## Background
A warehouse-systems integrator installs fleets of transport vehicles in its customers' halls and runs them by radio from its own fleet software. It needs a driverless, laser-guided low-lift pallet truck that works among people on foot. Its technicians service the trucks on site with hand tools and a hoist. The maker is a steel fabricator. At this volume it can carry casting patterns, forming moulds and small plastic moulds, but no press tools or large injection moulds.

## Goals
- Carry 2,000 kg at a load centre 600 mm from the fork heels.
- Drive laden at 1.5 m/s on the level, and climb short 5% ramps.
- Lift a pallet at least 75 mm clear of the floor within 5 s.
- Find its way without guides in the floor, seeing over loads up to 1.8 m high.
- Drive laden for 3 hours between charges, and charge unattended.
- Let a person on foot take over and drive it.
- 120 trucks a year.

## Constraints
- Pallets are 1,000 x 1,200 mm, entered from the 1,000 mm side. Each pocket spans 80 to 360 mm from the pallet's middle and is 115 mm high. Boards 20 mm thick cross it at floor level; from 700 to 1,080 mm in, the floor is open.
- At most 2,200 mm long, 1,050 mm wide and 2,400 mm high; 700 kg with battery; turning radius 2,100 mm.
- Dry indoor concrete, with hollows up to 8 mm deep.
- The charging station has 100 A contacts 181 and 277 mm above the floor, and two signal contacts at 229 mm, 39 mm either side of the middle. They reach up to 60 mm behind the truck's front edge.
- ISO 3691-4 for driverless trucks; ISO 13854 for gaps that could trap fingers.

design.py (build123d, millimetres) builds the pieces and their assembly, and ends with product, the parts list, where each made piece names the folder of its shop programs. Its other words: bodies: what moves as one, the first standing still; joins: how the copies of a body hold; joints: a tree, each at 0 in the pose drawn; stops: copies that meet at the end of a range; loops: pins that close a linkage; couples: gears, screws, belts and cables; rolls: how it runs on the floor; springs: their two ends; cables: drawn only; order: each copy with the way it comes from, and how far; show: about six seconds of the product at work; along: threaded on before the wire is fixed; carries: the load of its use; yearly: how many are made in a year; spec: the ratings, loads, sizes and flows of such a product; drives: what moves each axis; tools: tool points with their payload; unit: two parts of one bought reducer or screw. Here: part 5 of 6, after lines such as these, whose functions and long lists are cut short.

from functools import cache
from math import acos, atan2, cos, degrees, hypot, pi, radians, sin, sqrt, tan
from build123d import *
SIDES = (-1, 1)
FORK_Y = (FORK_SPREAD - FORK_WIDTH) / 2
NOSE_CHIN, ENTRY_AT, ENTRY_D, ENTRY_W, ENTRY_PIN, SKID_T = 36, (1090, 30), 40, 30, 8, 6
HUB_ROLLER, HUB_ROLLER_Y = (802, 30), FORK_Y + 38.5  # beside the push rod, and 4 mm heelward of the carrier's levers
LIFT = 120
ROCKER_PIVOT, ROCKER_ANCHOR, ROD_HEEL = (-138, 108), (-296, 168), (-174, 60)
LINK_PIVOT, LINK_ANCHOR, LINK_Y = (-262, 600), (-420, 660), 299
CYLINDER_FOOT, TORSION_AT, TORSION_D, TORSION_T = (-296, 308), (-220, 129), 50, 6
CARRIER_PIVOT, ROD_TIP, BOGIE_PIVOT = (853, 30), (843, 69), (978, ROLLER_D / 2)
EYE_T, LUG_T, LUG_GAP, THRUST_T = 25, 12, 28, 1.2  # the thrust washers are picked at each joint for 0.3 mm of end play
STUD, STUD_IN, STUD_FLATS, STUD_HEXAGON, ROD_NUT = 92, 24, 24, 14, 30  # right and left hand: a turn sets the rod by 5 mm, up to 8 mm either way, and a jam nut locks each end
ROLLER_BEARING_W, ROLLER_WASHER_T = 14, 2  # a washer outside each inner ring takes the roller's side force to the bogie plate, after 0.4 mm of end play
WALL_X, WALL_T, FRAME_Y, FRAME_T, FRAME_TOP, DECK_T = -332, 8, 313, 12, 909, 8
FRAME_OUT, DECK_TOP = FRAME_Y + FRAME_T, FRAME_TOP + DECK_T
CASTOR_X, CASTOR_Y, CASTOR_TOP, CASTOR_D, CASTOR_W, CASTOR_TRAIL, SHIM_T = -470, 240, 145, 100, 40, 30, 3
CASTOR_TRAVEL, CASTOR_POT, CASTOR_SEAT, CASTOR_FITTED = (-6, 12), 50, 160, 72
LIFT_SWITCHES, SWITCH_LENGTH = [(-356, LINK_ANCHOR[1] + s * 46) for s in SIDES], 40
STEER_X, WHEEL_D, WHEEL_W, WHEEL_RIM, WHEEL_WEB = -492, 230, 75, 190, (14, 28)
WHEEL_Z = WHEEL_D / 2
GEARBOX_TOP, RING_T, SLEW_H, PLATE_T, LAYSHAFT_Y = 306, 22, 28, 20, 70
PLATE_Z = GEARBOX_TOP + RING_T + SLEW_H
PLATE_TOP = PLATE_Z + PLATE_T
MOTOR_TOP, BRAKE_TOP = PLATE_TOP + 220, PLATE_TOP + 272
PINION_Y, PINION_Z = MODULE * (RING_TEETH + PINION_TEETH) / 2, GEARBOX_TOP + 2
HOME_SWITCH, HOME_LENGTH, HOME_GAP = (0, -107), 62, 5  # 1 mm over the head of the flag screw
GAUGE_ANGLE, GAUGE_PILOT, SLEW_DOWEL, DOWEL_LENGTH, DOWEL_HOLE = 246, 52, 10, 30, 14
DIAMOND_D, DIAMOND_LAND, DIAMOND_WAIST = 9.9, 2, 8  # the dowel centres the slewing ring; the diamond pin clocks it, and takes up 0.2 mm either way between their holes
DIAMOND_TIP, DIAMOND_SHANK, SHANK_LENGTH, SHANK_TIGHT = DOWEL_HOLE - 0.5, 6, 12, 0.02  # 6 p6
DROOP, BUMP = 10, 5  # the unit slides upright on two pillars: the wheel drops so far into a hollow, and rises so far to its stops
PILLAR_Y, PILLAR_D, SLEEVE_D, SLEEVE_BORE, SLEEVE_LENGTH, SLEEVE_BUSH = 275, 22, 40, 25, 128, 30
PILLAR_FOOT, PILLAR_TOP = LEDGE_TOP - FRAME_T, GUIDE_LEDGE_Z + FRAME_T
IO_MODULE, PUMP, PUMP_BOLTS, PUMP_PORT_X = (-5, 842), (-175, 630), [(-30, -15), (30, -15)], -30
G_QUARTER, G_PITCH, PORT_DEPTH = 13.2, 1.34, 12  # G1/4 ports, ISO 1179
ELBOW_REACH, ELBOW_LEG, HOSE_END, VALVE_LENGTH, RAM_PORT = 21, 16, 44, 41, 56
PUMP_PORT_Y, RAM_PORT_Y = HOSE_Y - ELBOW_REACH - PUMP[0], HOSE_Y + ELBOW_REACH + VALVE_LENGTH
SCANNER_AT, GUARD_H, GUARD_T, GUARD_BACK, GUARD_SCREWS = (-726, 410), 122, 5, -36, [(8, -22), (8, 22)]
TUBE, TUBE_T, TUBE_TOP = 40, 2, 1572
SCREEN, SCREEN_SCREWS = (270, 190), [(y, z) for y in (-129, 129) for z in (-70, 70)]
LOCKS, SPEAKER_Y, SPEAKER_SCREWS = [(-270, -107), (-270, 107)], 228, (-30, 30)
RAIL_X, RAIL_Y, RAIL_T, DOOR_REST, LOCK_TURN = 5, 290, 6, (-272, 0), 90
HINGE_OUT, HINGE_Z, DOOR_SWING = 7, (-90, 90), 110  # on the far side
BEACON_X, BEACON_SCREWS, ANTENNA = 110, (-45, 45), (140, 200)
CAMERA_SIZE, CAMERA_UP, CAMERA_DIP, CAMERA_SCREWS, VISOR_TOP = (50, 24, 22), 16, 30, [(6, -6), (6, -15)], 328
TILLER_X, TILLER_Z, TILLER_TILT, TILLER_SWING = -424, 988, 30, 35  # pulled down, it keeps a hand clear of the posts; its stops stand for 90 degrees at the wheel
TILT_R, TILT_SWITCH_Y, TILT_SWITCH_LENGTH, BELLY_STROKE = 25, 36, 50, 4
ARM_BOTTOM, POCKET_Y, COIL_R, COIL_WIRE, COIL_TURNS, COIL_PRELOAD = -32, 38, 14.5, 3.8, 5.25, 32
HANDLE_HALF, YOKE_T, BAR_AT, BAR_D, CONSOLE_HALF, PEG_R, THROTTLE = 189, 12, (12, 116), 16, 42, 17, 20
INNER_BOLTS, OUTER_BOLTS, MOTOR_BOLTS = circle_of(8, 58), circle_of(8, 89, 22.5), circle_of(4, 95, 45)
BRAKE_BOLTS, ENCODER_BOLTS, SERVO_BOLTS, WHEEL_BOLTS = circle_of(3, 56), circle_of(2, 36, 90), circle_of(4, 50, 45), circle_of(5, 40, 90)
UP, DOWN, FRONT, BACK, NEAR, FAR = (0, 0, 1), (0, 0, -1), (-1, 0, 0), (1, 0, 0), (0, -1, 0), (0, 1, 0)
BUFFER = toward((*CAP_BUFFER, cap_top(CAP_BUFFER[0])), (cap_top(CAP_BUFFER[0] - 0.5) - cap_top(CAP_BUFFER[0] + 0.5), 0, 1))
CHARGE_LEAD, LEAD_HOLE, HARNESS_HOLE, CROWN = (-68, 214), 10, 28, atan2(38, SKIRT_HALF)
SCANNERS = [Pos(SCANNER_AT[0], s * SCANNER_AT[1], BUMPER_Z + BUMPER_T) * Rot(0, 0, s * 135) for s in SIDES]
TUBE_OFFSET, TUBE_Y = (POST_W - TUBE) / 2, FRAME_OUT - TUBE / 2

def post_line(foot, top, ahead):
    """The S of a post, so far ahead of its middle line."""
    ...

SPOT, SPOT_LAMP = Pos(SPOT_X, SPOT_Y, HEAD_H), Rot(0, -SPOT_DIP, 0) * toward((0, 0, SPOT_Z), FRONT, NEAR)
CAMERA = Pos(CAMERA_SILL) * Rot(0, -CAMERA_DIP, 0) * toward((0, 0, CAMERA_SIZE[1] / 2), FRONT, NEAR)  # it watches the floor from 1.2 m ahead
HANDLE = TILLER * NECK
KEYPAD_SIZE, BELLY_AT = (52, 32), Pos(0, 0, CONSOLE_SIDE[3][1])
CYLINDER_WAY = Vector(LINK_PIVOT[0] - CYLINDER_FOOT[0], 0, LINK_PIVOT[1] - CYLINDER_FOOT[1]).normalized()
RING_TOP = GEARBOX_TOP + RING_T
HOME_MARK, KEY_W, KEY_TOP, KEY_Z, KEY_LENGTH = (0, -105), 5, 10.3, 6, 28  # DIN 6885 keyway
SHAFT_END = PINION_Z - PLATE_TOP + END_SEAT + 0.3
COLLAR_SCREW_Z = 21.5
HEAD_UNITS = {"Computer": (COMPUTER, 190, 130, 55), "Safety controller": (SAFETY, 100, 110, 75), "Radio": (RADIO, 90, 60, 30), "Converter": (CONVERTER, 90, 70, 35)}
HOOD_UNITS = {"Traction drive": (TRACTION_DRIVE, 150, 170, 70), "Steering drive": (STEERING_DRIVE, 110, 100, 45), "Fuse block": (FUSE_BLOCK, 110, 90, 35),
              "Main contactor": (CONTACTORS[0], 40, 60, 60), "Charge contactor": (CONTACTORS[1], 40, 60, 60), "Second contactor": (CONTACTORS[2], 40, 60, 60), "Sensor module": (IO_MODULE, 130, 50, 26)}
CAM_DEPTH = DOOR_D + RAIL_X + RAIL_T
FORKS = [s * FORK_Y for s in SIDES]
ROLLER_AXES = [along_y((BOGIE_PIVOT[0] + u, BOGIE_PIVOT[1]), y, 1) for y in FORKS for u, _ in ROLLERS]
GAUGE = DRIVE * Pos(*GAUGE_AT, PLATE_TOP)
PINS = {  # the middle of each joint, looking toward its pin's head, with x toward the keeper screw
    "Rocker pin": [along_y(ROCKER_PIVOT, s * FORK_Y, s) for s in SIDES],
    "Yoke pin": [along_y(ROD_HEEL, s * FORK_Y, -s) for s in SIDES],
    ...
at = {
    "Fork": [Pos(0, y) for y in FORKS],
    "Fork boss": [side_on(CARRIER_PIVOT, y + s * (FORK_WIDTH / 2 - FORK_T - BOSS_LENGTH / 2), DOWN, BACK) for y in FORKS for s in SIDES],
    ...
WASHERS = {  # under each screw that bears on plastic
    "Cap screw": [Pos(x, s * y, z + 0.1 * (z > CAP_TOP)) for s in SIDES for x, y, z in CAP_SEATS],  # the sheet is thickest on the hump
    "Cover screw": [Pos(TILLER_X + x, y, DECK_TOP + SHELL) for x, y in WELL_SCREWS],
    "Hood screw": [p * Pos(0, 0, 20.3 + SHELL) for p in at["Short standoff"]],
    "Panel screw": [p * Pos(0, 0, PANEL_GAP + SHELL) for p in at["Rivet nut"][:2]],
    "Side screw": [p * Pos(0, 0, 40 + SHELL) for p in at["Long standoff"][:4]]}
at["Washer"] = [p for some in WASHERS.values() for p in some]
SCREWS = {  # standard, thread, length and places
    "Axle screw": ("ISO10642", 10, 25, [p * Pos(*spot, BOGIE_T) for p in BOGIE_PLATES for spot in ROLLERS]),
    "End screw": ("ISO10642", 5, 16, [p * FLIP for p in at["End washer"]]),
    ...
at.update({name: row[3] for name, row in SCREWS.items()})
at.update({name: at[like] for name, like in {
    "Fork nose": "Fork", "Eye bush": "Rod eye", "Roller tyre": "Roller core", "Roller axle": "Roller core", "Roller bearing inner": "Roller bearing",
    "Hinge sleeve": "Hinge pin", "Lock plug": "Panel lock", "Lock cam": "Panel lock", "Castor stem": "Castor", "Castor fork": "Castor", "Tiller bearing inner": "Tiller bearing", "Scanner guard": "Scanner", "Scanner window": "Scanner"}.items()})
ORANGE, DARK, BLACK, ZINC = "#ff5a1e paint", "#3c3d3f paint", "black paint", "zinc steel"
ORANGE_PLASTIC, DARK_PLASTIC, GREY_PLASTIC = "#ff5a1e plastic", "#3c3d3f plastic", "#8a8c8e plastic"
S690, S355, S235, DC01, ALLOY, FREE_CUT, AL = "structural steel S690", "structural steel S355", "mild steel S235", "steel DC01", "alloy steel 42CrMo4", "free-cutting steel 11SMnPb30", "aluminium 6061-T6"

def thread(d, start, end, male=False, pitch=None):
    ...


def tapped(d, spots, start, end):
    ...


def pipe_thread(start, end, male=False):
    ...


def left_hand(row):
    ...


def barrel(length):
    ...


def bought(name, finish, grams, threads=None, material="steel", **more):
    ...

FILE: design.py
GEARBOX, SLEWING, MOTOR = "helical-bevel drive gearbox 24:1, oil bath, tapered roller bearings, lip seals", "sealed four-point slewing bearing 90 x 200 x 28", "three-phase traction motor 24 V 1.5 kW 3000 rpm"
BRAKE, ENCODER, TILLER_SENSOR = "spring-applied brake 16 N m 24 V 30 W", "two-channel hollow-shaft safety encoder 1024 lines 24 V", "hollow-shaft absolute encoder 24 V CAN"
SERVO_UNIT, CASTOR, RAM = "servo gearmotor 24 V 400 W with encoder and planetary reducer 40:1", "spring-loaded swivel castor 100 x 40, 400 kg, 18 travel, spring wire 6, 40 outside, 6 coils, free length 81", "single-acting hydraulic cylinder 45/35 x 120, 250 bar"
SCANNER, LIDAR, DISPLAY = "safety laser scanner 270 degrees 24 V 4 W", "navigation lidar 360 degrees 24 V 10 W", "touch screen 10 inch 24 V 8 W"
GAUGE_UNIT = "two-channel absolute safety encoder 24 V with measuring pinion, module 2.5, 18 teeth"
LOCK, BELLY = "quarter-turn lock for a 22 mm hole, grip 48, with spring detent", "spring-returned tiller belly switch 24 V, stroke 4"


def m12_barrel(length):
    return [thread(12, (0, 0, 0), (0, 0, length - 6), True, 1)]


BOUGHT = {
    "Castor": bought(CASTOR, ZINC, 1050),
    "Castor stem": bought(CASTOR, "steel", 680),
    "Castor spring": bought(CASTOR, "blackened steel", 190, material="spring steel"),
    "Castor fork": bought(CASTOR, ZINC, 1000),
    "Castor wheel": bought(CASTOR, "#f5d010 plastic", 900, material="polyurethane"),
    "Gearbox": bought(GEARBOX, BLACK, 11000, tapped(8, INNER_BOLTS, GEARBOX_TOP, GEARBOX_TOP - 16), "cast iron"),
    "Gearbox input": bought(GEARBOX, "steel", 240),
    "Gearbox layshaft": bought(GEARBOX, "steel", 1800),
    "Gearbox output": bought(GEARBOX, "steel", 3900, tapped(10, WHEEL_BOLTS, WHEEL_WEB[1], 45.9)),
    "Drive tyre": bought("press-on polyurethane tyre 230 x 75 on a steel band", "#f5d010 plastic", 2400, material="polyurethane"),
    "Slewing ring inner": bought(SLEWING, "steel", 1800),
    "Slewing ring outer": bought(SLEWING, "steel", 2800, tapped(8, OUTER_BOLTS, SLEW_H, 3)),
    "Traction stator": bought(MOTOR, "#70757a paint", 12500, tapped(6, BRAKE_BOLTS, MOTOR_TOP - PLATE_TOP, MOTOR_TOP - PLATE_TOP - 16)),
    "Traction rotor": bought(MOTOR, "steel", 6000),
    "Brake": bought(BRAKE, ZINC, 3200, tapped(4, ENCODER_BOLTS, BRAKE_TOP - MOTOR_TOP, BRAKE_TOP - MOTOR_TOP - 10)),
    "Brake disc": bought(BRAKE, "steel", 300),
    "Motor encoder": bought(ENCODER, "aluminium", 160, material="aluminium"),
    "Motor encoder disc": bought(ENCODER, "steel", 50),
    "Steering motor": bought(SERVO_UNIT, BLACK, 4000),
    "Steering shaft": bought(SERVO_UNIT, "steel", 400, tapped(5, [(0, 0)], SHAFT_END, SHAFT_END + 14)),
    "End washer": bought("countersunk shaft-end washer 22 x 3.5 for M5", "blackened steel", 9),
    "Steering encoder": bought(GAUGE_UNIT, "aluminium", 320, material="aluminium"),
    "Steering encoder pinion": bought(GAUGE_UNIT, "steel", 220),
    "Slewing dowel": {"bought": f"ISO2338 {SLEW_DOWEL}x{DOWEL_LENGTH}"},
    "Diamond pin": bought(f"hardened diamond locating pin, shank {DIAMOND_SHANK} p6 x {SHANK_LENGTH}, tip {DIAMOND_D} x {DIAMOND_TIP}", "steel", 8),
    "Pinion key": bought(f"parallel key DIN 6885 B 5 x 5 x {KEY_LENGTH}", "steel", 5.5),
    "Guide pillar": bought(f"hardened and hard-chromed shaft {PILLAR_D} f7 x {PILLAR_TOP - PILLAR_FOOT}, one end tapped M8", "chrome", 495, tapped(8, [(0, 0)], PILLAR_TOP - PILLAR_FOOT, PILLAR_TOP - PILLAR_FOOT - 16)),
    "Guide bush": bought("lined plain bush 22 x 25 x 30", "bronze", 27, material="bronze"),
    "Home switch": bought("inductive switch M12, long, range 2, 24 V", "nickel", 45, m12_barrel(HOME_LENGTH), "brass"),
    "Lift switch": bought("inductive switch M12, range 4, 24 V", "nickel", 30, m12_barrel(SWITCH_LENGTH), "brass"),
    "Sensor nut": {"bought": "ISO4035 M12x1"},
    **{name: bought("photoelectric sensor M12 24 V", "nickel", 30, m12_barrel(SWITCH_LENGTH), "brass") for name in ("Tip sensor", "Pallet sensor")},
    "Pump unit": bought("hydraulic power unit 24 V 1.2 kW: gear pump, tank, check valve, 190 bar relief, lowering valve, pressure switch, contactor", BLACK, 10500,
                        [*[thread(8, (0, *spot), (-16, *spot)) for spot in PUMP_BOLTS], pipe_thread((PUMP_PORT_X, PUMP_PORT_Y, 0), (PUMP_PORT_X, PUMP_PORT_Y - PORT_DEPTH, 0))]),
    "Burst valve": bought("in-line hose burst valve G1/4, male and female, 350 bar, shuts at 12 litres a minute", ZINC, 75,
                          [pipe_thread((0, 0, 0), (0, 0, -PORT_DEPTH), True), pipe_thread((0, 0, VALVE_LENGTH), (0, 0, VALVE_LENGTH - PORT_DEPTH))]),
    "Hose elbow": bought("adjustable stud elbow G1/4 with O-ring and 60 degree cone, 350 bar", ZINC, 55,
                         [pipe_thread((0, 0, -ELBOW_REACH), (0, 0, -ELBOW_REACH - 10), True), pipe_thread((ELBOW_LEG, 0, 0), (ELBOW_LEG + 8, 0, 0), True)]),
    "Hose end": bought("swivel nut G1/4 with ferrule, crimped on the DN6 hose", ZINC, 60, [pipe_thread((0, 0, 0), (0, 0, 8))]),
    "Cylinder barrel": bought(RAM, BLACK, 2400, [pipe_thread((0, RAM_PORT_Y, RAM_PORT), (0, RAM_PORT_Y + PORT_DEPTH, RAM_PORT))]),
    "Cylinder rod": bought(RAM, "chrome", 2000),
    "Traction drive": bought("AC motor controller 24 V 250 A CAN with safe torque off, key-switch logic supply and switched 33 ohm precharge", "aluminium", 1800, material="aluminium"),
    "Steering drive": bought("servo drive 24 V 60 A CAN with safe torque off, key-switch logic supply and switched 100 ohm precharge", "aluminium", 600, material="aluminium"),
    "Fuse block": bought("fuse block: 200 A, 150 A and 10 A on the live bar, 80 A, 40 A and 5 A on the switched bar", "black plastic", 350, material="PBT-GF30"),
    **{name: bought("DC contactor 300 A with mirror contact, coil 24 V", "black plastic", 450, material="PBT-GF30") for name in ("Main contactor", "Second contactor")},
    "Charge contactor": bought("DC contactor 200 A, coil 24 V", "black plastic", 450, material="PBT-GF30"),
    "Sensor module": bought("two-channel safety input and output module 24 V, CANopen Safety, 20 inputs, 2 encoder inputs, 8 outputs of 2 A", "yellow plastic", 300, material="PBT-GF30"),
    "Battery": bought("lithium iron phosphate battery 24 V 200 Ah, 400 A peak, in a steel case, with protection board, thermistors, CAN and a keyed 350 A plug", "#2a2c2e paint", 68000),
    "Clamp pad": bought("self-adhesive rubber pad 48 x 20 x 3", "black rubber", 3.5, material="rubber"),
    "Cable lug": bought("angled crimp lug 25 mm2 for M6", "tin", 18, material="copper"),
    "Rod stud": bought(f"adjusting stud M20 right and left hand x {STUD}, hexagon {STUD_FLATS}, class 8.8", ZINC, 240,
                       [thread(20, (0, 0, -STUD_HEXAGON / 2), (0, 0, -STUD / 2), True), left_hand(thread(20, (0, 0, STUD_HEXAGON / 2), (0, 0, STUD / 2), True))]),
    "Rod nut": bought(f"weld-on long nut M20 left hand x {ROD_NUT}, hexagon 30", ORANGE, 115, [left_hand(thread(20, (0, 0, -ROD_NUT / 2), (0, 0, ROD_NUT / 2)))], S355),
    "Left jam nut": bought("thin nut ISO 4035 M20, left hand", ZINC, 36, [left_hand(thread(20, (0, 0, 0), (0, 0, 10)))]),
    "Jam nut": {"bought": "ISO4035 M20"},
    **{name: bought("lined plain bush 20 x 23 x 25", "bronze", 18, material="bronze") for name in ("Pivot bush", "Carrier bush", "Tiller bush")},
    "Bogie bush": bought("lined plain bush 16 x 18 x 10", "bronze", 4, material="bronze"),
    "Eye bush": bought("lined plain bush 16 x 18 x 25", "bronze", 10, material="bronze"),
    **{name: {"bought": "BEARING 6204"} for name in ("Roller bearing", "Roller bearing inner")},
    **{name: {"bought": "BEARING 6005"} for name in ("Tiller bearing", "Tiller bearing inner")},
    "Pivot clip": bought("circlip DIN 471 20 x 1.2", "blackened steel", 1.3, material="spring steel", flexible=True),
    "Eye clip": bought("circlip DIN 471 16 x 1", "blackened steel", 0.7, material="spring steel", flexible=True),
    "Spindle clip": bought("circlip DIN 471 25 x 1.2", "blackened steel", 2, material="spring steel", flexible=True),
    **{name: bought(f"spring pin ISO 8752 {size}", "blackened steel", grams, material="spring steel") for name, size, grams in (("Entry pin", "8 x 45", 11), ("Carrier lock", "5 x 32", 3), ("Trunnion lock", "4 x 32", 2))},
    "Thrust washer": bought(f"shim washer DIN 988 20 x 28 x {THRUST_T}", "steel", 2.8),
    "Roller washer": bought(f"hardened support washer DIN 988 S 20 x 28 x {ROLLER_WASHER_T}", "steel", 4.7),
    "Eye washer": bought(f"shim washer DIN 988 16 x 22 x {THRUST_T}", "steel", 1.7),
    "Entry roller": bought("nylon entry roller 40 x 30, bore 8", "#f5d010 plastic", 40, material="PA6"),
    "Edge trim": bought("edge protection strip for 8 mm plate, 580 long", "black rubber", 23, material="rubber"),
    "Short edge trim": bought("edge protection strip for 8 mm plate, 205 long", "black rubber", 8, material="rubber"),
    "Cap buffer": bought("push-in rubber buffer 20 x 7 for a hole of 8", "#ff5a1e rubber", 2.5, material="rubber"),
    "Hole plug": bought("ribbed hole plug 42", ORANGE_PLASTIC, 3.5, material="LDPE"),
    "Ledge spacer": bought("spacer sleeve 8.4 x 16 x 16", "blackened steel", 18),
    "Gap flap": bought("EPDM angle profile 33 x 27 x 3, 644 long, punched", "#3c3d3f rubber", 125, material="rubber"),
    "Twin clamp": bought("twin clamp DIN 3015-3, size 1, for 11 mm", "black plastic", 25, material="PA6"),
    "Charge clamp": bought("twin clamp DIN 3015-3, size 1, for 10 mm, with cover plate", "black plastic", 30, material="PA6"),
    "Lead clip": bought("P-clip 8 mm for M5", "black plastic", 1, material="PA6"),
    "Stop pin": bought("hardened dowel ISO 8734 6 m6 x 16", "steel", 3.5),
    "Throttle pin": bought("ground steel pin 4 x 120", "steel", 12),
    "Tiller encoder": bought(TILLER_SENSOR, "aluminium", 90, material="aluminium"),
    "Tiller encoder disc": bought(TILLER_SENSOR, "steel", 40, [thread(3, (0, -12, COLLAR_SCREW_Z), (0, -7, COLLAR_SCREW_Z))]),
    **{f"{side} tiller spring": bought(f"{hand}-hand torsion spring, wire {COIL_WIRE}, {2 * COIL_R + COIL_WIRE} outside, {COIL_TURNS} coils, {COIL_PRELOAD} degrees of preload", "blackened steel", 52, material="spring steel") for side, hand in (("Near", "left"), ("Far", "right"))},
    "Grip": bought("rubber grip 16 x 100", "#55575a rubber", 60, material="rubber"),
    "Belly switch": bought(BELLY, ORANGE_PLASTIC, 60, material="ABS"),
    "Belly switch base": bought(BELLY, "black plastic", 5, material="ABS"),
    "Keypad": bought("sealed keypad of three keys 24 V", "#b4b6b8 plastic", 16, material="PC"),
    "Console pin": bought("light spring pin ISO 13337 12 x 28", "blackened steel", 7, material="spring steel"),
    "Tilt switch": bought("two-channel inductive safety switch M8, range 2, 24 V", "nickel", 15, [thread(8, (0, 0, 0), (0, 0, TILT_SWITCH_LENGTH - 6), True, 1)], "brass"),
    "Tilt switch nut": {"bought": "ISO4035 M8x1"},
    **{name: bought("spring-centred hollow-shaft Hall throttle 24 V", "black plastic", grams, material="PBT-GF30") for name, grams in (("Throttle sensor", 6), ("Throttle lever", 3))},
    "Key switch": bought("key switch 22 mm 24 V", "chrome", 50, barrel(26), "zinc"),
    "Battery gauge": bought("battery gauge lamp 22 mm 24 V", "black plastic", 20, barrel(26), "PC"),
    "Hood stop button": bought("emergency stop button 22 mm, 56 mm head, two contacts, 24 V", "#ff4a1e plastic", 60, barrel(20), "PC"),
    "Stop button": bought("emergency stop button 22 mm, 40 mm head, two contacts, 24 V", "#f0401e plastic", 45, barrel(34), "PC"),
    "Stop ring": bought("emergency stop legend ring 22 mm", "yellow plastic", 3, material="PVC"),
    "Button": bought("lit push button 22 mm 24 V", "stainless steel", 30, barrel(26), "stainless steel"),
    "Antenna": bought("panel-mount WLAN antenna", "black plastic", 60, barrel(14), "ABS"),
    "Panel nut": bought("panel nut M22 x 1", "nickel", 8, [thread(22, (0, 0, 0), (0, 0, 5), False, 1)], "brass"),
    "Panel lock": bought(LOCK, "chrome", 70, barrel(CAM_DEPTH - 0.1), "zinc"),
    "Lock plug": bought(LOCK, "chrome", 28, tapped(5, [(0, 0)], -CAM_DEPTH - 2.9, 8 - CAM_DEPTH), "zinc"),
    "Lock cam": bought("flat cam 34 for a quarter-turn lock", ZINC, 13),
    "Hinge pin": bought("weld-on lift-off hinge 12 x 80 with stop, pin half", DARK, 50),
    "Hinge sleeve": bought("weld-on lift-off hinge 12 x 80 with stop, sleeve half", DARK, 45),
    "Scanner socket": bought("panel socket M12, 8 poles", "nickel", 18, [thread(12, (0, 0, 0), (0, 0, -10), True, 1), thread(12, (0, 0, 4), (0, 0, 14), True, 1)], "brass"),
    "Scanner plug": bought("moulded plug M12, 8 poles, on the scanner's lead", "black plastic", 14, [thread(12, (0, 0, 5), (0, 0, 15), False, 1)], "PA6"),
    "Scanner grommet": bought("split cable grommet 7 for a hole of 16", "black rubber", 1.6, material="rubber"),
    "Scanner": bought(SCANNER, "#45484c paint", 350, [thread(5, (GUARD_BACK + GUARD_T, s * 22, 50), (GUARD_BACK + GUARD_T + 10, s * 22, 50)) for s in SIDES], "aluminium"),
    "Scanner window": bought(SCANNER, "black plastic", 60, material="PC"),
    "Lidar": bought(LIDAR, "#f06018 paint", 450, material="aluminium"),
    "Lidar head": bought(LIDAR, "#25282a plastic", 80, material="PC"),
    "Camera": bought("3D obstacle camera 24 V 5 W", "#25282a paint", 70,
                     [thread(4, (s * CAMERA_SIZE[0] / 2, *spot), (s * (CAMERA_SIZE[0] / 2 - 7.5), *spot)) for s in SIDES for spot in CAMERA_SCREWS], "aluminium"),
    "Screen": bought(DISPLAY, "#2c2d2f plastic", 1100, tapped(4, SCREEN_SCREWS, 0, 6.8), "aluminium"),
    "Screen glass": bought(DISPLAY, "#70779a plastic", 120, material="glass"),
    "Speaker": bought("voice annunciator 24 V 5 W", GREY_PLASTIC, 200, tapped(4, [(u, 0) for u in SPEAKER_SCREWS], 0, 8), "ABS"),
    "Beacon": bought("LED turn lamp 24 V 1 W", "#606264 plastic", 30, tapped(4, [(u, 0) for u in BEACON_SCREWS], 0, 6.8), "PC"),
    "Spot lamp": bought("LED blue spot lamp 24 V 6 W", BLACK, 380, tapped(5, [(s * 20, 0) for s in SIDES], 0, 10), "aluminium"),
    "Computer": bought("fanless vehicle computer 24 V 25 W", "aluminium", 1400, material="aluminium"),
    "Safety controller": bought("two-channel safety controller 24 V 4 W", "yellow plastic", 450, material="PC"),
    "Radio": bought("WLAN client and Ethernet switch 24 V 5 W", "#30507a paint", 250, material="aluminium"),
    "Converter": bought("isolated DC converter 24 V to 24 V 150 W", "aluminium", 400, material="aluminium"),
    **{name: bought(f"hexagon standoff M6 x {length}, male and female", ZINC, length * 0.6, [thread(6, (0, 0, 0), (0, 0, -8), True), thread(6, (0, 0, length), (0, 0, length - 13))])
       for name, length in (("Long standoff", 40), ("Short standoff", 20), ("Cover standoff", 16))},
    "Washer": {"bought": "ISO7089 M6"},
    "Grommet": bought("cable grommet 7 for a hole of 10", "black rubber", 0.5, material="rubber"),
    "Large grommet": bought("cable grommet 24 for a hole of 28", "black rubber", 2.2, material="rubber"),
    "Tube plug": bought("ribbed plug for square tube 60 x 5", "black plastic", 16, material="LDPE"),
    "Board standoff": {"bought": "STANDOFF M3x10"},
    "Clinch nut M6": {"bought": "CLINCH M6"},
    "Clinch nut M5": {"bought": "CLINCH M5"},
    "Rivet nut": bought("blind rivet nut M6", ZINC, 4, [thread(6, (0, 0, 0), (0, 0, -14))]),
    **{name: {"bought": f"{standard} {'M' * (standard != 'TAPPING')}{d}x{length}"} for name, (standard, d, length, _) in SCREWS.items()},
}


def some(name, *numbers):
    return [f"{name}-{k}" for k in numbers]


def every(*names):
    return [f"{name}-{k + 1}" for name in names for k in range(len(at.get(name, [0])))]


def half(side, *names):
    """The copies on the near (0) or far (1) side."""
    return [copy for name in names for copy in every(name)[side * len(at[name]) // 2:(side + 1) * len(at[name]) // 2]]


def pin_number(name, k):
    return 2 * list(PINS).index(name) + k + 1


def pins(name, *which):
    return [f"{piece}-{pin_number(name, k)}" for k in which or (0, 1) for piece in ("Pivot pin", "Pivot clip", "Keeper screw")]


def thrust(name, *which):
    return [f"Thrust washer-{2 * pin_number(name, k) - n}" for k in which or (0, 1) for n in (1, 0)]


def bush_of(name, k):
    return f"Pivot bush-{2 * [n for n in PINS if n != 'Cylinder pin'].index(name) + k + 1}"


def washers(name):
    return [f"Washer-{k + 1}" for k, owner in enumerate(n for n, places in WASHERS.items() for _ in places) if owner == name]


def point(spot, y=0):
    return [spot[0], y, spot[1]]


NAMES, LOCK_NAMES = ("near", "far"), ("lower lock", "upper lock")
BAY_LUGS = some("Pivot lug", *range(7, 13))
ROCKER_PINS, LINK_PINS = ("Rocker pin", "Yoke pin", "Anchor pin"), ("Link pin", "Link anchor pin")

bodies = {
    "chassis": ["Back wall-1"],
    "motor plate": every("Motor plate", "Guide sleeve", "Guide bush", "Slewing ring outer", "Outer ring screw", "Traction stator", "Motor screw", "Brake", "Brake screw", "Motor encoder", "Steering motor", "Servo screw", "Slewing dowel", "Diamond pin", "Steering encoder")
    + some("Encoder screw", 1, 2, 5, 6) + ["Home switch-1", "Sensor nut-3"],
    "turret": every("Gearbox", "Ring gear", "Slewing ring inner", "Inner ring screw", "Flag screw"),
    "drive wheel": every("Gearbox output", "Wheel centre", "Drive tyre", "Wheel bolt"),
    "layshaft": ["Gearbox layshaft-1"],
    "traction rotor": every("Traction rotor", "Gearbox input", "Brake disc", "Motor encoder disc"),
    "steering pinion": every("Steering shaft", "Pinion key", "Steering pinion", "End washer", "End screw"),
    "measuring pinion": ["Steering encoder pinion-1"],
    "cylinder": ["Cylinder barrel-1", "Burst valve-1", "Hose elbow-2", "Hose end-2"] + thrust("Cylinder pin", 0),
    "piston": ["Cylinder rod-1"] + thrust("Cylinder pin", 1),
    "rockers": every("Rocker", "Torsion tube") + [copy for name in ROCKER_PINS for copy in (bush_of(name, 0), bush_of(name, 1), *thrust(name))],
    "fork frame": every("Fork", "Fork nose", "Fork boss", "Fork rib", "Heel web", "Bay front", "Hole plug", "Bay back", "Near bay side", "Far bay side", "Battery tray", "Bay beam", "Heel cheek", "Cap shelf", "Battery stop", "Battery", "Battery clamp", "Clamp pad", "Clamp screw",
                        "Near bay cap", "Far bay cap", "Cap buffer", "Cover standoff", "Cap screw", "Battery lid", "Lid screw", "Tip sensor", "Carrier pin", "Carrier lock", "Heel tie", "Fork skid", "Entry pin", "Fork conduit", "Pallet sensor", "Lead clip", "Lead clip screw")
    + BAY_LUGS + washers("Cap screw") + some("Sensor nut", 1, 2, 6) + every("Rivet nut")[2:] + ["Twin clamp-2", "Twin clamp screw-2"]
    + some("Long standoff", 6, 7) + pins("Rocker pin") + pins("Link pin") + pins("Cylinder pin", 1),
    "tiller spindle": every("Tiller spindle", "Tiller bearing inner", "Spindle clip", "Stop pin", "Tiller encoder disc", "Collar screw", "Tiller bush", "Near tiller spring", "Far tiller spring", "Tilt switch", "Tilt switch nut"),
    "tiller": every("Tiller arm", "Tiller pin", "Tiller cap", "Tiller cap screw", "Tiller yoke", "Neck screw", "Yoke lining", "Hand guard", "Hand guard screw", "Near console", "Far console", "Console screw", "Grip bar", "Bar screw", "Grip", "Throttle sensor",
                    "Belly switch base", "Keypad", "Console pin", "Tilt flag"),
    "throttle": every("Butterfly", "Throttle pin", "Throttle lever"),
    "belly switch": ["Belly switch-1"],
    "door": every("Head door", "Hinge sleeve", "Earth screw", "Screen", "Screen glass", "Speaker", "Door screw", "Button", "Panel lock") + ["Clinch nut M6-11"] + some("Panel nut", *range(1, 7), 13, 14),
    **{name: half(k, "Lock plug", "Lock cam", "Cam screw") for k, name in enumerate(LOCK_NAMES)},
}
for k, side in enumerate(NAMES):
    bodies |= {
        f"{side} castor stem": half(k, "Castor stem"),
        f"{side} castor": half(k, "Castor fork"),
        f"{side} castor wheel": half(k, "Castor wheel"),
        f"{side} entry roller": [f"Entry roller-{2 * k + 1}"],
        f"{side} hub roller": [f"Entry roller-{2 * k + 2}"],
        f"{side} link": half(k, "Upper link") + [copy for name in LINK_PINS for copy in (bush_of(name, k), *thrust(name, k))],
        f"{side} rod": half(k, "Rod yoke", "Rod stud", "Jam nut", "Left jam nut", "Rod nut", "Push rod", "Rod eye", "Eye bush", "Eye washer") + pins("Yoke pin", k),
        f"{side} carrier": half(k, "Carrier hub", "Carrier arm", "Carrier crank", "Carrier bush", "Trunnion", "Trunnion lock", "Eye pin", "Eye clip"),
        f"{side} bogie": half(k, "Bogie plate", "Bogie bush", "Roller axle", "Axle screw", "Roller bearing inner", "Roller washer"),
    }
for n in range(1, 5):
    bodies[f"roller {n}"] = [f"Roller core-{n}", f"Roller tyre-{n}", *some("Roller bearing", 2 * n - 1, 2 * n)]


def hinge(name, on, moves, where, axis, span=None, **more):
    return {"name": name, "type": "hinge", "on": on, "moves": moves, "at": list(where), "axis": list(axis), **({"range": list(span)} if span else {}), **more}


THROTTLE_AT = (HANDLE * Pos(BAR_AT[0], 0, BAR_AT[1])).position
joints = [
    {"name": "suspension", "type": "slide", "on": "chassis", "moves": "motor plate", "at": [STEER_X, PILLAR_Y, PLATE_Z + SLEEVE_LENGTH / 2], "axis": list(UP), "range": [-DROOP, BUMP]},
    hinge("steering", "motor plate", "turret", (STEER_X, 0, RING_TOP + 14), UP, (-90, 90)),
    hinge("traction", "turret", "drive wheel", (STEER_X, 50, WHEEL_Z), FAR),
    hinge("layshaft", "turret", "layshaft", (STEER_X, LAYSHAFT_Y, 230), UP),
    hinge("traction rotor", "motor plate", "traction rotor", (STEER_X, 0, PLATE_TOP + 10), UP),
    hinge("steering pinion", "motor plate", "steering pinion", (STEER_X, PINION_Y, PLATE_Z), UP),
    hinge("measuring pinion", "motor plate", "measuring pinion", GAUGE.position, UP),
    hinge("cylinder", "chassis", "cylinder", point(CYLINDER_FOOT), FAR),
    {"name": "lift", "type": "slide", "on": "cylinder", "moves": "piston", "at": point(CYLINDER_FOOT), "axis": list(CYLINDER_WAY), "range": [0, LIFT]},
    hinge("fork frame", "piston", "fork frame", point(LINK_PIVOT), FAR),
    hinge("rockers", "fork frame", "rockers", point(ROCKER_PIVOT, FORKS[0]), FAR),
    hinge("tiller swivel", "chassis", "tiller spindle", (TILLER_X, 0, FRAME_TOP), UP, (-TILLER_SWING, TILLER_SWING), holds_by="hand"),
    hinge("tiller tilt", "tiller spindle", "tiller", (TILLER_X, 0, TILLER_Z), NEAR, (0, TILLER_TILT)),
    hinge("throttle", "tiller", "throttle", THROTTLE_AT, FAR, (-THROTTLE, THROTTLE), holds_by="hand"),  # let go, it is centred by the spring in its sensor
    {"name": "belly switch", "type": "slide", "on": "tiller", "moves": "belly switch", "at": list((HANDLE * BELLY_AT).position), "axis": list(-Plane(HANDLE).z_dir), "range": [0, BELLY_STROKE], "holds_by": "hand"},
    hinge("door", "chassis", "door", at["Hinge pin"][0].position, DOWN, (0, DOOR_SWING), holds_by="hand", lifts_off=True, after={name: LOCK_TURN for name in LOCK_NAMES}),
    *[hinge(name, "door", name, at["Panel lock"][k].position, FRONT, (0, LOCK_TURN), holds_by=half(k, "Panel lock", "Lock plug")) for k, name in enumerate(LOCK_NAMES)],
]
loops = [{"between": ["chassis", "rockers"], "at": point(ROCKER_ANCHOR, y), "axis": FAR} for y in FORKS]

for k, (side, s) in enumerate(zip(NAMES, SIDES)):
    y = s * FORK_Y
    joints += [
        {"name": f"{side} castor spring", "type": "slide", "on": "chassis", "moves": f"{side} castor stem", "at": [CASTOR_X, s * CASTOR_Y, CASTOR_SEAT], "axis": list(UP), "range": list(CASTOR_TRAVEL)},
        hinge(f"{side} castor", f"{side} castor stem", f"{side} castor", (CASTOR_X, s * CASTOR_Y, 115), UP),
        hinge(f"{side} castor wheel", f"{side} castor", f"{side} castor wheel", at["Castor wheel"][k].position, FAR),
        hinge(f"{side} entry roller", "fork frame", f"{side} entry roller", point(ENTRY_AT, y), FAR),
        hinge(f"{side} hub roller", "fork frame", f"{side} hub roller", point(HUB_ROLLER, s * HUB_ROLLER_Y), FAR),
        hinge(f"{side} link", "fork frame", f"{side} link", point(LINK_PIVOT, s * LINK_Y), FAR),
        hinge(f"{side} rod", "rockers", f"{side} rod", point(ROD_HEEL, y), FAR),
        hinge(f"{side} carrier", "fork frame", f"{side} carrier", point(CARRIER_PIVOT, y), FAR),
        hinge(f"{side} bogie", f"{side} carrier", f"{side} bogie", point(BOGIE_PIVOT, y), FAR, (-75, 8), holds_by="load"),  # a balance beam that the floor keeps level
        *[hinge(f"roller {n}", f"{side} bogie", f"roller {n}", ROLLER_AXES[n - 1].position, FAR) for n in (2 * k + 1, 2 * k + 2)]]
    loops += [{"between": ["chassis", f"{side} link"], "at": point(LINK_ANCHOR, s * LINK_Y), "axis": FAR},
              {"between": [f"{side} rod", f"{side} carrier"], "at": point(ROD_TIP, y), "axis": FAR}]


def joined(how, first, others):
    return [[first, other, how] for other in others]


def paired(how, first, second):
    return [[a, b, how] for a, b in zip(first, second)]


# The frames are MIG welded; the sheet boxes are TIG welded.
# Plates and sheets are too large to tumble: their cut edges are broken 0.3 to 0.5 with a flap disc as the welds are dressed, before the powder coat; they are drawn square
# Every screw into metal on the drive unit, the linkage, the castors and the tiller is set with medium threadlocker
joins = [
    *joined("weld", "Back wall-1", every("Frame side", "Castor deck", "Upper deck", "Frame beam", "Link lug", "Spring ledge", "Guide ledge") + some("Pivot lug", *range(1, 7))),
    *joined("weld", "Frame beam-1", some("Pivot lug", *range(1, 7))),
    *[row for k in (0, 1) for row in joined("weld", f"Frame side-{k + 1}", ["Upper deck-1", *half(k, "Castor deck", "Spring ledge", "Guide ledge")])],
    *joined("weld", "Skirt-1", every("Castor deck", "Skirt rim", "Skirt band", "Bumper arm", "Contact bracket")),
    *joined("weld", "Motor plate-1", every("Guide sleeve")),
    *joined("weld", "Bay back-1", every("Fork", "Near bay side", "Far bay side", "Battery tray", "Heel cheek")),
    *joined("weld", "Battery tray-1", every("Near bay side", "Far bay side", "Bay beam", "Heel cheek", "Heel web", "Battery stop") + BAY_LUGS),
    *joined("weld", "Bay beam-1", every("Near bay side", "Far bay side") + BAY_LUGS),
    *paired("weld", every("Near bay side", "Far bay side"), every("Cap shelf")),
    *paired("weld", every("Heel cheek"), every("Heel web")),
    *[[f"Heel tie-{k + 1}", other, "weld"] for k, (side, n) in enumerate((("Near", 1), ("Far", 4))) for other in (f"Fork-{k + 1}", f"Heel cheek-{n}", f"Heel web-{n}", f"{side} bay side-1", "Bay back-1")],
    *paired("weld", every("Near bay side", "Far bay side"), some("Heel web", 1, 4)),
    *joined("weld", "Torsion tube-1", every("Rocker")),
    *joined("weld", "Bay front-1", every("Near bay side", "Far bay side", "Cap shelf")),
    *paired("weld", every("Push rod", "Push rod"), every("Rod eye", "Rod nut")),
    *paired("weld", every("Slotted post", "Plain post"), every("Post tube")),
    *joined("weld", "Head shell-1", every("Head floor", "Head back", "Door rail", "Hinge pin", "Cowl tab", "Roof plate")),
    *joined("weld", "Head back-1", every("Head floor", "Mounting rail")),
    *joined("weld", "Cowl shell-1", every("Cowl front", "Cowl back", "Cowl cheek", "Cowl facet")),
    *joined("weld", "Cowl front-1", every("Cowl cheek", "Cowl facet", "Camera visor")),
    *joined("weld", "Head door-1", every("Hinge sleeve")),
    ["Contact case-1", "Contact back-1", "weld"],
    *paired("press", every("Eye pin"), some("Carrier crank", 1, 4)),
    *paired("press", every("Trunnion lock"), every("Carrier arm")),
    *paired("press", every("Carrier lock"), some("Fork boss", 1, 4)),
    *joined("press", "Motor plate-1", every("Slewing dowel", "Diamond pin")),
    *joined("press", "Back wall-1", every("Edge trim", "Short edge trim")),
    *paired("press", every("Hole plug"), every("Near bay side", "Far bay side", "Far bay side")),
    *paired("press", every("Trunnion"), every("Carrier arm")),
    *paired("press", every("Bogie bush"), every("Bogie plate")),
    *paired("press", every("Eye bush"), every("Rod eye")),
    *paired("overmould", every("Roller tyre"), every("Roller core")),
    *paired("snap", every("Pivot clip", "Eye clip", "Spindle clip"), every("Pivot pin", "Eye pin", "Tiller spindle")),
    *[[f"Roller bearing-{n + 1}", f"Roller core-{n // 2 + 1}", "press"] for n in range(8)],
    ["Drive tyre-1", "Wheel centre-1", "press"],
    *joined("press", "Traction rotor-1", every("Gearbox input", "Brake disc", "Motor encoder disc")),
    *joined("press", "Tiller housing-1", every("Tiller bearing")),
    *joined("press", "Tiller spindle-1", every("Tiller bearing inner", "Stop pin") + ["Tiller bush-1"]),
    *joined("glue", "Throttle pin-1", every("Butterfly", "Throttle lever")),
    *joined("press", "Grip bar-1", every("Grip")),
    *paired("glue", every("Clamp pad"), every("Battery clamp")),
    ["Yoke lining-1", "Tiller yoke-1", "glue"],
    ["Console pin-1", "Tiller yoke-1", "press"],
    ["Cap buffer-1", "Near bay cap-1", "press"],
    *paired("glue", every("Finger guard"), every("Near side panel", "Far side panel")),
    ["Throttle sensor-1", "Far console-1", "glue"],
    *joined("glue", "Top cover-1", every("Tiller trim", "Key pod")),
    *joined("press", "Hood-1", every("Rivet nut")[:2]),  # rivet nuts are upset behind the wall
    *joined("press", "Bay beam-1", every("Rivet nut")[2:]),
    *joined("press", "Frame beam-1", every("Tube plug")),
    *paired("press", every("Scanner grommet", "Grommet", "Large grommet"), every("Scanner guard") + ["Head shell-1", "Skirt-1", "Contact back-1", *every("Castor deck"), *["Upper deck-1"] * 2, "Head shell-1", "Spring ledge-1"]),
    *joined("press", "Head shell-1", some("Clinch nut M6", *range(1, 11))),
    ["Head door-1", "Clinch nut M6-11", "press"],
    *joined("press", "Contact case-1", some("Clinch nut M6", 12, 13) + every("Clinch nut M5")),
    *joined("press", "Mounting plate-1", every("Board standoff")),
]
for k in (0, 1):
    joins += [
        *joined("weld", f"Fork-{k + 1}", half(k, "Fork nose", "Fork boss", "Fork rib", "Heel cheek", "Heel web", "Fork skid", "Fork conduit")),
        *[row for n in (2 * k + 1, 2 * k + 2) for row in joined("press", f"Entry pin-{n}", some("Fork skid", 2 * n - 1, 2 * n))],
        *joined("weld", f"Carrier hub-{k + 1}", half(k, "Carrier arm", "Carrier crank")),
        *joined("press", f"Carrier hub-{k + 1}", half(k, "Carrier bush")),
        *joined("press", f"Rocker-{k + 1}", [bush_of(name, k) for name in ROCKER_PINS]),
        *joined("press", f"Upper link-{k + 1}", [bush_of(name, k) for name in LINK_PINS]),
        *joined("press", f"Guide sleeve-{k + 1}", half(k, "Guide bush"))]


# ---------------------------------------------------------------- order of assembly

def put(what, *moves):
    """Moves are listed from the place outward."""
    what = [what] if isinstance(what, str) else what
    if len(moves) == 1:
        return [{"put": what, "from": list(Vector(moves[0]).normalized()), "travel": Vector(moves[0]).length}]
    return [{"put": what, **({"path": [list(m) for m in moves]} if moves else {})}]


def axis_of(copy):
    name, _, number = copy.rpartition("-")
    return Plane(at[name][int(number) - 1]).z_dir


def axial(what, travel=None, way=1, then=()):
    """Each copy makes its last move along its own axis; those that point the same way share a step."""
    steps = {}
    for copy in every(what) if isinstance(what, str) else what:
        reach = travel or SCREWS[copy.rpartition("-")[0]][2] + 12
        steps.setdefault(tuple(round(v, 4) for v in axis_of(copy) * (reach * way)), []).append(copy)
    return [step for move, together in steps.items() for step in put(together, move, *then)]


def screwed(name):
    return axial(washers(name), 10) + axial(name)


def pinned(name, *which, travel=60, then=()):
    """The pin, its circlip from the other side, and the keeper screw."""
    return [step for k in which or (0, 1) for copy, reach, way in zip(pins(name, k), (travel, 8, 22), (1, -1, 1)) for step in axial([copy], reach, way, then)]


def bushed(names, *which):
    """The bushes of a lever, and its thrust washers, which grease holds on."""
    return axial([bush_of(name, k) for name in names for k in which], 40) + axial([copy for name in names for copy in thrust(name, *which)], 10)


def group(name, steps, *moves):
    return [{"group": name, "steps": steps}] + put("@" + name, *moves)


def dx(v):
    return (v, 0, 0)


def dy(v):
    return (0, v, 0)


def dz(v):
    return (0, 0, v)


def roller_steps(n):
    steps = put([f"Roller core-{n}"]) + [{"put": [f"Roller tyre-{n}"], "in_place": "poured"}]  # the tyre is injected round its core
    steps += put(f"Roller axle-{n}", dy(90))
    for k, s in zip((2 * n - 1, 2 * n), SIDES):
        steps += put([f"Roller bearing-{k}", f"Roller bearing inner-{k}"], dy(s * 30)) + put(f"Roller washer-{k}", dy(s * 10))  # grease holds the washer on
    return steps


def linkage_steps(k):
    """Bogie, carrier and rod of one fork."""
    side, n = NAMES[k], k + 1
    bogie = put(f"Bogie plate-{2 * k + 1}") + axial([f"Bogie bush-{2 * k + 1}"], 20)
    for r in (2 * k + 1, 2 * k + 2):
        bogie += group(f"roller {r}", roller_steps(r), dy(60))
    bogie += put(f"Bogie plate-{2 * k + 2}", dy(30)) + axial([f"Bogie bush-{2 * k + 2}"], 20) + axial(half(k, "Axle screw"))
    adjuster = put(f"Rod stud-{n}") + put(f"Jam nut-{n}", dx(-50)) + put(f"Left jam nut-{n}", dx(50))
    rod = (put(f"Push rod-{n}") + put(f"Rod eye-{n}", dx(40)) + put(f"Rod nut-{n}", dx(-40)) + put(f"Eye bush-{n}", dy(40)) + axial(half(k, "Eye washer"), 10)
           + group(f"{side} adjuster", adjuster, dx(-50)) + put(f"Rod yoke-{n}", dx(-50)))
    levers = [step for name in ("Carrier crank", "Carrier arm") for copy, s in zip(half(k, name), SIDES) for step in put(copy, dy(s * 70))]
    return (put(f"Carrier hub-{n}") + levers + axial(half(k, "Carrier bush"), 40)
            + group(f"{side} bogie", bogie, dz(-80)) + axial(half(k, "Trunnion"), 35) + axial(half(k, "Trunnion lock"), 45)
            + group(f"{side} rod", rod, dz(60)) + axial(half(k, "Eye pin"), 60) + axial(half(k, "Eye clip"), 8, -1))


fork_frame = put("Bay back-1")
for k, s in enumerate(SIDES):
    fork = (put(f"Fork-{k + 1}") + put(f"Fork nose-{k + 1}", dz(-80)) + put(half(k, "Fork boss"), dz(-60)) + put(half(k, "Fork conduit"), dx(-1150))
            + put(half(k, "Fork rib"), dz(-60)) + put(half(k, "Fork skid"), dz(-80))
            + put(half(k, "Heel cheek"), dz(60)) + put(half(k, "Heel web"), dx(-90)))
    fork_frame += group(f"{NAMES[k]} fork", fork, dz(-200))
fork_frame += (put("Battery tray-1", dx(-250)) + put(every("Battery stop"), dz(30)) + put("Bay beam-1", dx(-80)) + put(BAY_LUGS, dx(-80))
               + put("Heel tie-1", dy(-100)) + put("Heel tie-2", dy(100)) + put("Near bay side-1", dy(-80)) + put("Far bay side-1", dy(80))
               + put("Bay front-1", dz(150)) + put(every("Cap shelf"), dz(60)) + axial(every("Rivet nut")[2:], 25) + axial(every("Tip sensor", "Pallet sensor"), 70, -1) + axial(some("Sensor nut", 1, 2, 6), 40)
               + put(every("Entry roller"), dz(-60)) + axial(some("Entry pin", 1, 3), 70) + axial(some("Entry pin", 2, 4), 70, then=[dz(-60)]) + axial(["Twin clamp-2", *every("Lead clip")], 30) + axial(["Twin clamp screw-2", *every("Lead clip screw")]))
for k, s in enumerate(SIDES):
    fork_frame += (group(f"{NAMES[k]} linkage", linkage_steps(k), dz(-220)) + put(f"Carrier pin-{k + 1}", dy(s * 180)) + axial(half(k, "Carrier lock"), 45)
                   + group(f"{NAMES[k]} link", put(f"Upper link-{k + 1}") + bushed(LINK_PINS, k), dx(-100)) + pinned("Link pin", k))
rockers = put("Torsion tube-1") + put("Rocker-1", dy(-30)) + put("Rocker-2", dy(30)) + bushed(ROCKER_PINS, 0, 1)
fork_frame += group("rockers", rockers, dx(-200)) + pinned("Rocker pin") + pinned("Yoke pin") + axial("Hole plug", 15)
cylinder = put(every("Cylinder barrel", "Cylinder rod")) + axial(thrust("Cylinder pin"), 10) + axial("Burst valve", 20) + axial(["Hose elbow-2"], 20)
ram_pin = [step for copy, reach, way in zip(pins("Cylinder pin", 1), (90, 50, 50), (1, -1, 1)) for step in axial([copy], reach, way, [dx(130), dz(340)])]  # through the tray's windows
motor_plate = put("Motor plate-1") + put(every("Guide sleeve"), dz(40)) + axial("Guide bush", 40) + axial("Diamond pin", 25, -1)

turret = (put(every("Gearbox", "Gearbox layshaft", "Gearbox output")) + put("Ring gear-1", dz(50)) + put(every("Slewing ring inner", "Slewing ring outer"), dz(40)) + axial("Inner ring screw") + axial("Flag screw")
          + group("wheel", put("Wheel centre-1") + put("Drive tyre-1", dy(-90)), dy(-120)) + axial("Wheel bolt"))
servo = put(every("Steering motor", "Steering shaft")) + put("Pinion key-1", dy(-20)) + put("Steering pinion-1", dz(-50)) + axial("End washer", 15, -1) + axial("End screw")
# The gearbox comes with its input pinion loose: it is pressed on at the bench, with the anvil under the shaft's free end, and goes down into mesh with the motor.
motor = (put(every("Traction stator", "Traction rotor")) + put("Gearbox input-1", dz(-50)) + put(every("Brake", "Brake disc"), dz(100)) + axial("Brake screw") + put(every("Motor encoder", "Motor encoder disc"), dz(40)) + axial(some("Encoder screw", 1, 2)))
power = put("Heat plate-1") + put(every(*HOOD_UNITS), dx(-50)) + axial("Drive screw")
spindle = put("Tiller spindle-1") + put("Stop pin-1", dz(-30)) + put("Tiller bush-1", dy(50))
housing = put("Tiller housing-1") + put(["Tiller bearing-1", "Tiller bearing inner-1"], dz(30)) + put(["Tiller bearing-2", "Tiller bearing inner-2"], dz(-40))
top_cover = (put("Top cover-1") + put("Tiller trim-1", (-60, 0, 60)) + group("key pod", put("Key pod-1") + put(every("Key switch", "Battery gauge"), dx(-70)) + axial(some("Panel nut", 11, 12), 35), dx(-90))
             + put("Hood stop button-1", dz(40)) + axial(["Panel nut-10"], 30))
handle_out, handle_up = tuple(Plane(HANDLE).x_dir * -100), tuple(Plane(HANDLE).z_dir * 40)
handle = (put("Far console-1") + put(every("Throttle sensor", "Throttle lever"), dy(-60)) + put(every("Belly switch", "Belly switch base"), dy(-110)) + put("Keypad-1", dy(-70)) + put("Near console-1", dy(-70)) + axial("Console screw", 60) + put("Throttle pin-1", dy(-110))
          + put("Butterfly-1", dy(-30)) + put("Butterfly-2", dy(30)) + put("Grip bar-1", dy(-260)) + put("Grip-1", dy(-120)) + put("Grip-2", dy(120)))
contacts = put("Contact insulator-1") + put(every("Charge plate", "Pilot plate"), dx(-30)) + axial("Contact screw") + put(every("Cable lug"), dx(30)) + axial("Terminal screw", 40)
contact_box = (put("Contact case-1") + axial(some("Clinch nut M6", 12, 13) + every("Clinch nut M5"), 15) + put("Contact back-1", dx(140)) + axial(["Large grommet-2"], 10, then=[dy(-CHARGE_LEAD[0]), dx(-130)]) + group("contacts", contacts, dx(-40)) + axial("Insulator screw"))
electronics = (put("Mounting plate-1") + axial("Board standoff", 20, -1) + put(every(*HEAD_UNITS, "Interface board"), dx(-50)) + axial("Unit screw") + axial("Board screw"))
head = (put("Head shell-1") + axial(some("Clinch nut M6", *range(1, 11)), 15) + put("Roof plate-1", dx(-200)) + put("Head floor-1", dz(-40)) + put("Door rail-1", dx(-40)) + put(every("Hinge pin"), dy(30)) + put(every("Cowl tab"), dz(40))
        + group("head back", put("Head back-1") + put(every("Mounting rail"), dx(-30)), dx(40))
        + axial(["Grommet-1", "Large grommet-7"], 10) + axial("Beacon", 30) + axial("Beacon screw") + put("Antenna-1", dz(30)) + axial(["Panel nut-9"], 20)
        + group("spot lamp", put("Spot bracket-1") + put("Spot lamp-1", tuple(Plane(SPOT_LAMP).z_dir * 30)) + axial("Spot screw"), dz(40)) + axial("Spot foot screw")
        + put(every("Lidar pillar"), dz(40)) + axial("Pillar screw") + put("Lidar plate-1", dz(30)) + axial("Lidar plate screw") + put(every("Lidar", "Lidar head"), dz(30)) + axial("Lidar screw")
        + group("cowl", put("Cowl shell-1") + put("Cowl back-1", dx(30)) + put("Cowl front-1", dx(-60)) + [step for k, s in enumerate(SIDES) for name in ("Cowl cheek", "Cowl facet") for step in put(half(k, name), (-30, s * 40, 10))]
                + put("Camera visor-1", dx(-40)) + put("Camera-1", tuple(Plane(CAMERA).z_dir * 50)) + axial("Camera screw"), dz(290)) + axial("Cowl screw")
        + group("electronics", electronics, dx(-220)) + axial("Mounting screw") + axial(["Long standoff-5"], 20))
door = (put("Head door-1") + axial(["Clinch nut M6-11"], 15) + put(every("Hinge sleeve"), (-20, 20, 0)) + axial("Earth screw") + put(every("Screen", "Screen glass"), dx(-60)) + put("Speaker-1", dx(-30)) + axial("Door screw")
        + axial("Button", 40) + [step for k in (0, 1) for step in put(half(k, "Panel lock", "Lock plug"), dx(-60))]
        + axial(some("Panel nut", *range(1, 7), 13, 14), 60) + axial("Lock cam", 10, -1) + axial("Cam screw"))

order = (put("Back wall-1") + put("Frame beam-1", dx(80)) + put(some("Pivot lug", *range(1, 7)), dx(80)) + put(every("Link lug"), dx(-60))
         + put("Frame side-1", dy(-60)) + put("Frame side-2", dy(60))
         + put(every("Spring ledge", "Guide ledge"), dx(-230)) + put(every("Castor deck"), dz(-100)) + put("Upper deck-1", dz(40))
         + group("skirt", put("Skirt-1") + put("Skirt rim-1", dz(40)) + put(every("Skirt band", "Bumper arm", "Contact bracket"), dx(-60)), dx(-150))
         + axial("Tube plug", 25) + axial("Scanner socket", 20) + axial(some("Large grommet", 1, 3, 4, 5, 6, 8), 10)
         + axial(["Charge clamp-1"], 60, then=[dz(80), dx(-200)]) + axial(["Twin clamp screw-3"], 60, then=[dz(80), dx(-200)])
         + put(every("Castor shim"), dz(-150)) + [step for k in (0, 1) for step in put(half(k, "Castor", "Castor stem", "Castor spring", "Castor fork", "Castor wheel"), dz(-260))]
         + put(some("Castor bolt", 2, 4, 5, 7), dz(-26), dy(-30), dz(-150)) + put(some("Castor bolt", 1, 3, 6, 8), dz(-26), dy(30), dz(-150))
         + group("motor plate", motor_plate, dz(4), dx(-300)) + put(every("Guide pillar"), dz(175), dx(-200)) + put(every("Pillar keeper"), dx(-150)) + axial("Pillar keeper screw")
         + put(every("Preload spring"), dz(10), dx(-250)) + put(every("Spring guide"), dz(135), dx(-250)) + axial("Guide bolt")
         + group("turret", turret, dz(-380)) + axial("Slewing dowel", 40) + axial("Outer ring screw")
         + put(every("Steering encoder", "Steering encoder pinion"), dz(80), dx(-200)) + axial(some("Encoder screw", 5, 6), 70, then=[dx(-200)]) + axial(every("Home switch", "Lift switch"), 60) + axial(some("Sensor nut", 3, 4, 5), 35)
         + group("power plate", power, dx(-10), dy(-30), dx(-290)) + axial("Heat plate screw", 340)
         + group("tiller housing", housing, dz(-20), dx(-150)) + axial("Housing screw") + group("spindle", spindle, dz(130)) + put("Spindle clip-1", dz(-45))
         + put(every("Tiller encoder", "Tiller encoder disc"), dz(-40)) + axial(some("Encoder screw", 3, 4), 45, then=[dx(-200)]) + axial("Collar screw")
         + group("traction motor", motor, dz(120), dx(-260)) + axial("Motor screw", 330, then=[dx(-300)]) + group("servo", servo, dz(80), dx(-200)) + axial("Servo screw", 270, then=[dx(-300)])
         + group("pump", put("Pump unit-1") + axial(["Hose elbow-1"], 20), dz(25), dx(-320)) + axial("Pump screw") + axial(["Charge clamp-2"], 20, then=[dx(-150)]) + axial(["Twin clamp screw-4"], then=[dx(-150)])
         + put("Gap flap-1", dx(30)) + put("Gap strip-1", dx(30)) + axial("Flap screw")
         + put(every("Edge trim", "Short edge trim"), dx(30)) + axial(["Twin clamp-1"], 30) + axial(["Twin clamp screw-1"]) + group("cylinder", cylinder, dx(100)) + pinned("Cylinder pin", 0, travel=75, then=[dx(100)]) + axial("Hose end", 15)
         + group("fork frame", fork_frame, dx(250)) + pinned("Anchor pin") + ram_pin + pinned("Link anchor pin")
         + axial("Short standoff", 20) + group("hood", put("Hood-1") + axial(every("Rivet nut")[:2], 25), dx(-220)) + screwed("Hood screw") + put("Service panel-1", dx(-60)) + screwed("Panel screw")
         + group("top cover", top_cover, dz(230)) + screwed("Cover screw")
         + axial("Tilt switch", 60, -1) + axial("Tilt switch nut", 35)
         + put(every("Near tiller spring", "Far tiller spring"), dz(100)) + put("Tiller bush-2", dy(-40)) + put("Tiller bush-3", dy(40)) + put("Tiller arm-1", dz(90)) + put("Tiller pin-1", dy(-120)) + axial("Tilt flag") + axial("Tiller cap", 20) + axial("Tiller cap screw")
         + group("yoke", put("Tiller yoke-1") + put("Console pin-1", handle_up), handle_up) + axial("Neck screw")
         + group("tiller head", handle + put("Yoke lining-1", tuple(Plane(HANDLE).z_dir * -150)), tuple(Plane(HANDLE).z_dir * 150)) + axial("Bar screw")
         + put("Hand guard-1", handle_out) + axial("Hand guard screw")
         + group("near post", put("Slotted post-1") + put("Post tube-1", dy(40)), dz(260)) + group("far post", put("Plain post-1") + put("Post tube-2", dy(-40)), dz(260)) + axial("Post bolt")
         + axial(some("Long standoff", 1, 2, 3, 4), 30)
         + [step for k, s in enumerate(SIDES) for step in group(f"{NAMES[k]} panel", put(f"{NAMES[k].title()} side panel-1") + put(half(k, "Finger guard"), dy(-s * 30)), dy(s * 60))] + screwed("Side screw")
         + group("head", head, dz(350)) + axial("Head screw") + axial("Stop ring", 20) + axial("Stop button", 50) + axial(some("Panel nut", 7, 8), 100, then=[dx(-200)])
         + group("door", door, dz(22), dx(-90)))
bumper = put("Bumper-1")
for k in (0, 1):
    scanner = put(half(k, "Scanner guard")) + axial(half(k, "Scanner grommet"), 10) + put(half(k, "Scanner", "Scanner window"), tuple(Plane(SCANNERS[k]).x_dir * 80)) + axial(half(k, "Scanner screw"))
    bumper += group(f"{NAMES[k]} scanner", scanner, dz(30))
order += (group("bumper", bumper + axial("Guard screw"), dx(-400)) + axial("Bumper bolt") + put(every("Ledge spacer"), dx(-30)) + axial("Ledge screw")
          + axial("Scanner plug", 20) + group("contact box", contact_box, dx(-120)) + axial("Box screw")
          + put("Battery-1", dz(700)) + [step for k in (0, 1) for step in group(f"{NAMES[k]} clamp", put(half(k, "Battery clamp")) + put(half(k, "Clamp pad"), dz(-20)), dz(220))]
          + axial("Clamp screw", 240) + axial(every("Cover standoff") + some("Long standoff", 6, 7), 20) + put(every("Near bay cap", "Far bay cap"), dz(80)) + screwed("Cap screw") + put("Cap buffer-1", tuple(Plane(BUFFER).z_dir * 15))
          + put("Battery lid-1", dz(110)) + axial("Lid screw"))

# ---------------------------------------------------------------- cables and the hose
#
# Rails
#   24 V battery      LiFePO4 pack, 200 Ah, 400 A peak against 372 A of loads; 35 mm2 to the fuse block, and from its minus to the traction drive's B- stud, the star point
#   24 V drives       200 A fuse, main and second contactor in series; 35 mm2 to the traction drive (250 A peak), and 16 mm2 back to the fuse block's switched bar
#   24 V steering     40 A fuse on the switched bar; 6 mm2 to the steering drive (60 A peak), and back to the star point
#   24 V pump         80 A fuse on the switched bar; 16 mm2 to the pump's own contactor (62 A), and back to the star point
#   24 V coils        5 A fuse on the switched bar; 1.5 mm2 to the sensor module's outputs for brake, pump contactor and lowering valve
#   24 V charge       150 A fuse and charge contactor; 25 mm2, 100 A. The pilot plates carry CAN: it closes only on the charger's answer, never on a bridge
#   24 V control      10 A fuse and key switch, ahead of the contactors; 1.5 mm2 to the key inputs of both drives, to the sensor module, and on through the near post to the converter
#   0 V control       2.5 mm2 from the sensor module's minus terminal, where the coils' and the converter's returns meet, to the star point: 8 A, and 15 A by the two fuses
#   precharge         the key input keeps each drive's logic alive through a stop. Before each start the drive charges its link from it, through 33 or 100 ohm in half a second,
#                     and the safety controller closes the contactors only with less than 2 V across them: 150 A of inrush at most
#   24 V electronics  isolated converter, 6 A: computer, safety controller, radio, interface board, screen, lidar, camera and scanners
# Loads and inputs
#   traction motor                 traction drive; three 25 mm2 phases
#   motor encoder                  traction drive, and on two channels the sensor module; a 4 mm lead each
#   brake                          sensor module, which switches both its poles; 4 mm lead
#   steering motor, its encoder    steering drive; a 9 mm and a 5 mm lead
#   steering home switch           steering drive's input; 4 mm lead
#   steering encoder               sensor module, two channels; 4 mm lead. By speed and angle the safety controller picks the scanners' fields
#   safe torque off of both drives                         outputs of the sensor module; 4 mm leads
#   pump contactor, lowering valve, charge contactor       outputs of the sensor module; 4 mm leads
#   pressure switch, lift switches, tip and pallet sensors, pilots     inputs of the sensor module; 3 and 4 mm leads
#   battery's management           CAN, at the sensor module; 5 mm lead, strapped to the battery's cables
#   tiller: encoder, throttle, belly switch, keypad, tilt switch       sensor module; 4 to 2 mm leads, the last four through the spindle. By hand it drives only while the tilt switch is on
#   two scanners, three stop buttons                       safety controller, two channels each; 5 and 6 mm leads, the scanners' with a plug at the skirt
#   main and second contactor      one output of the safety controller each, and their mirror contacts back to it, through the far post
#   a stop                         takes the torque off both drives, opens both contactors, closes the brake, and leaves pump and lowering valve dead
#   CAN                            5 mm leads: steering drive, traction drive, sensor module, and through the near post to the computer
#   safety bus                     5 mm lead from the sensor module through the near post to the safety controller: speed and angle up, brake and torque off down
#   lidar, camera, screen, radio   computer; 6 mm leads with supply and Ethernet
#   spot, turn lamps, speaker and horn, six buttons and their six lamps        interface board, and from it to the computer's digital port; 3 to 7 mm leads

RED, BLUE, GREY, YELLOW = "#c02020 rubber", "#2040a0 rubber", "#707274 rubber", "#d0b020 rubber"


def cable(d, *way, finish="black rubber"):
    """Straight runs and bends of 3.5 diameters. A body's name stands before the corners that it carries, and a radius before the one that takes it."""
    body, radius, corners = "chassis", None, []
    for item in way:
        if isinstance(item, str):
            body = item
        elif isinstance(item, (int, float)):
            radius = item
        else:
            corners.append((body, Vector(item), radius or 3.5 * d))
            radius = None
    runs = [b[1] - a[1] for a, b in zip(corners, corners[1:])]
    needs = [0, *[max(corner[2] * tan(radians(a.get_angle(b)) / 2), d) for corner, a, b in zip(corners[1:], runs, runs[1:])], 0]
    shares = [min(1, (run.length - 0.6) / (a + b or 1)) for run, a, b in zip(runs, needs, needs[1:])]
    through = [(*corners[0][:2], runs[0])]
    for k, (body, corner, _) in enumerate(corners[1:-1]):
        before, after, back = runs[k].normalized(), runs[k + 1].normalized(), needs[k + 1] * min(shares[k:k + 2])
        through += [(body, corner - before * back, before), (body, corner + after * back, after)]
    through.append((*corners[-1][:2], runs[-1]))
    return {"d": d, "finish": finish, "through": [[body, [round(v, 1) for v in p], [round(v, 3) for v in heading.normalized()]] for body, p, heading in through]}


def within(place, *corners):
    return [(place * Pos(corner)).position for corner in corners]


def up_post(y, ahead=0):
    return [(x, y, z) for x, z, _ in post_line(DECK_TOP, TUBE_TOP, TUBE_OFFSET + ahead)[1:-1]]
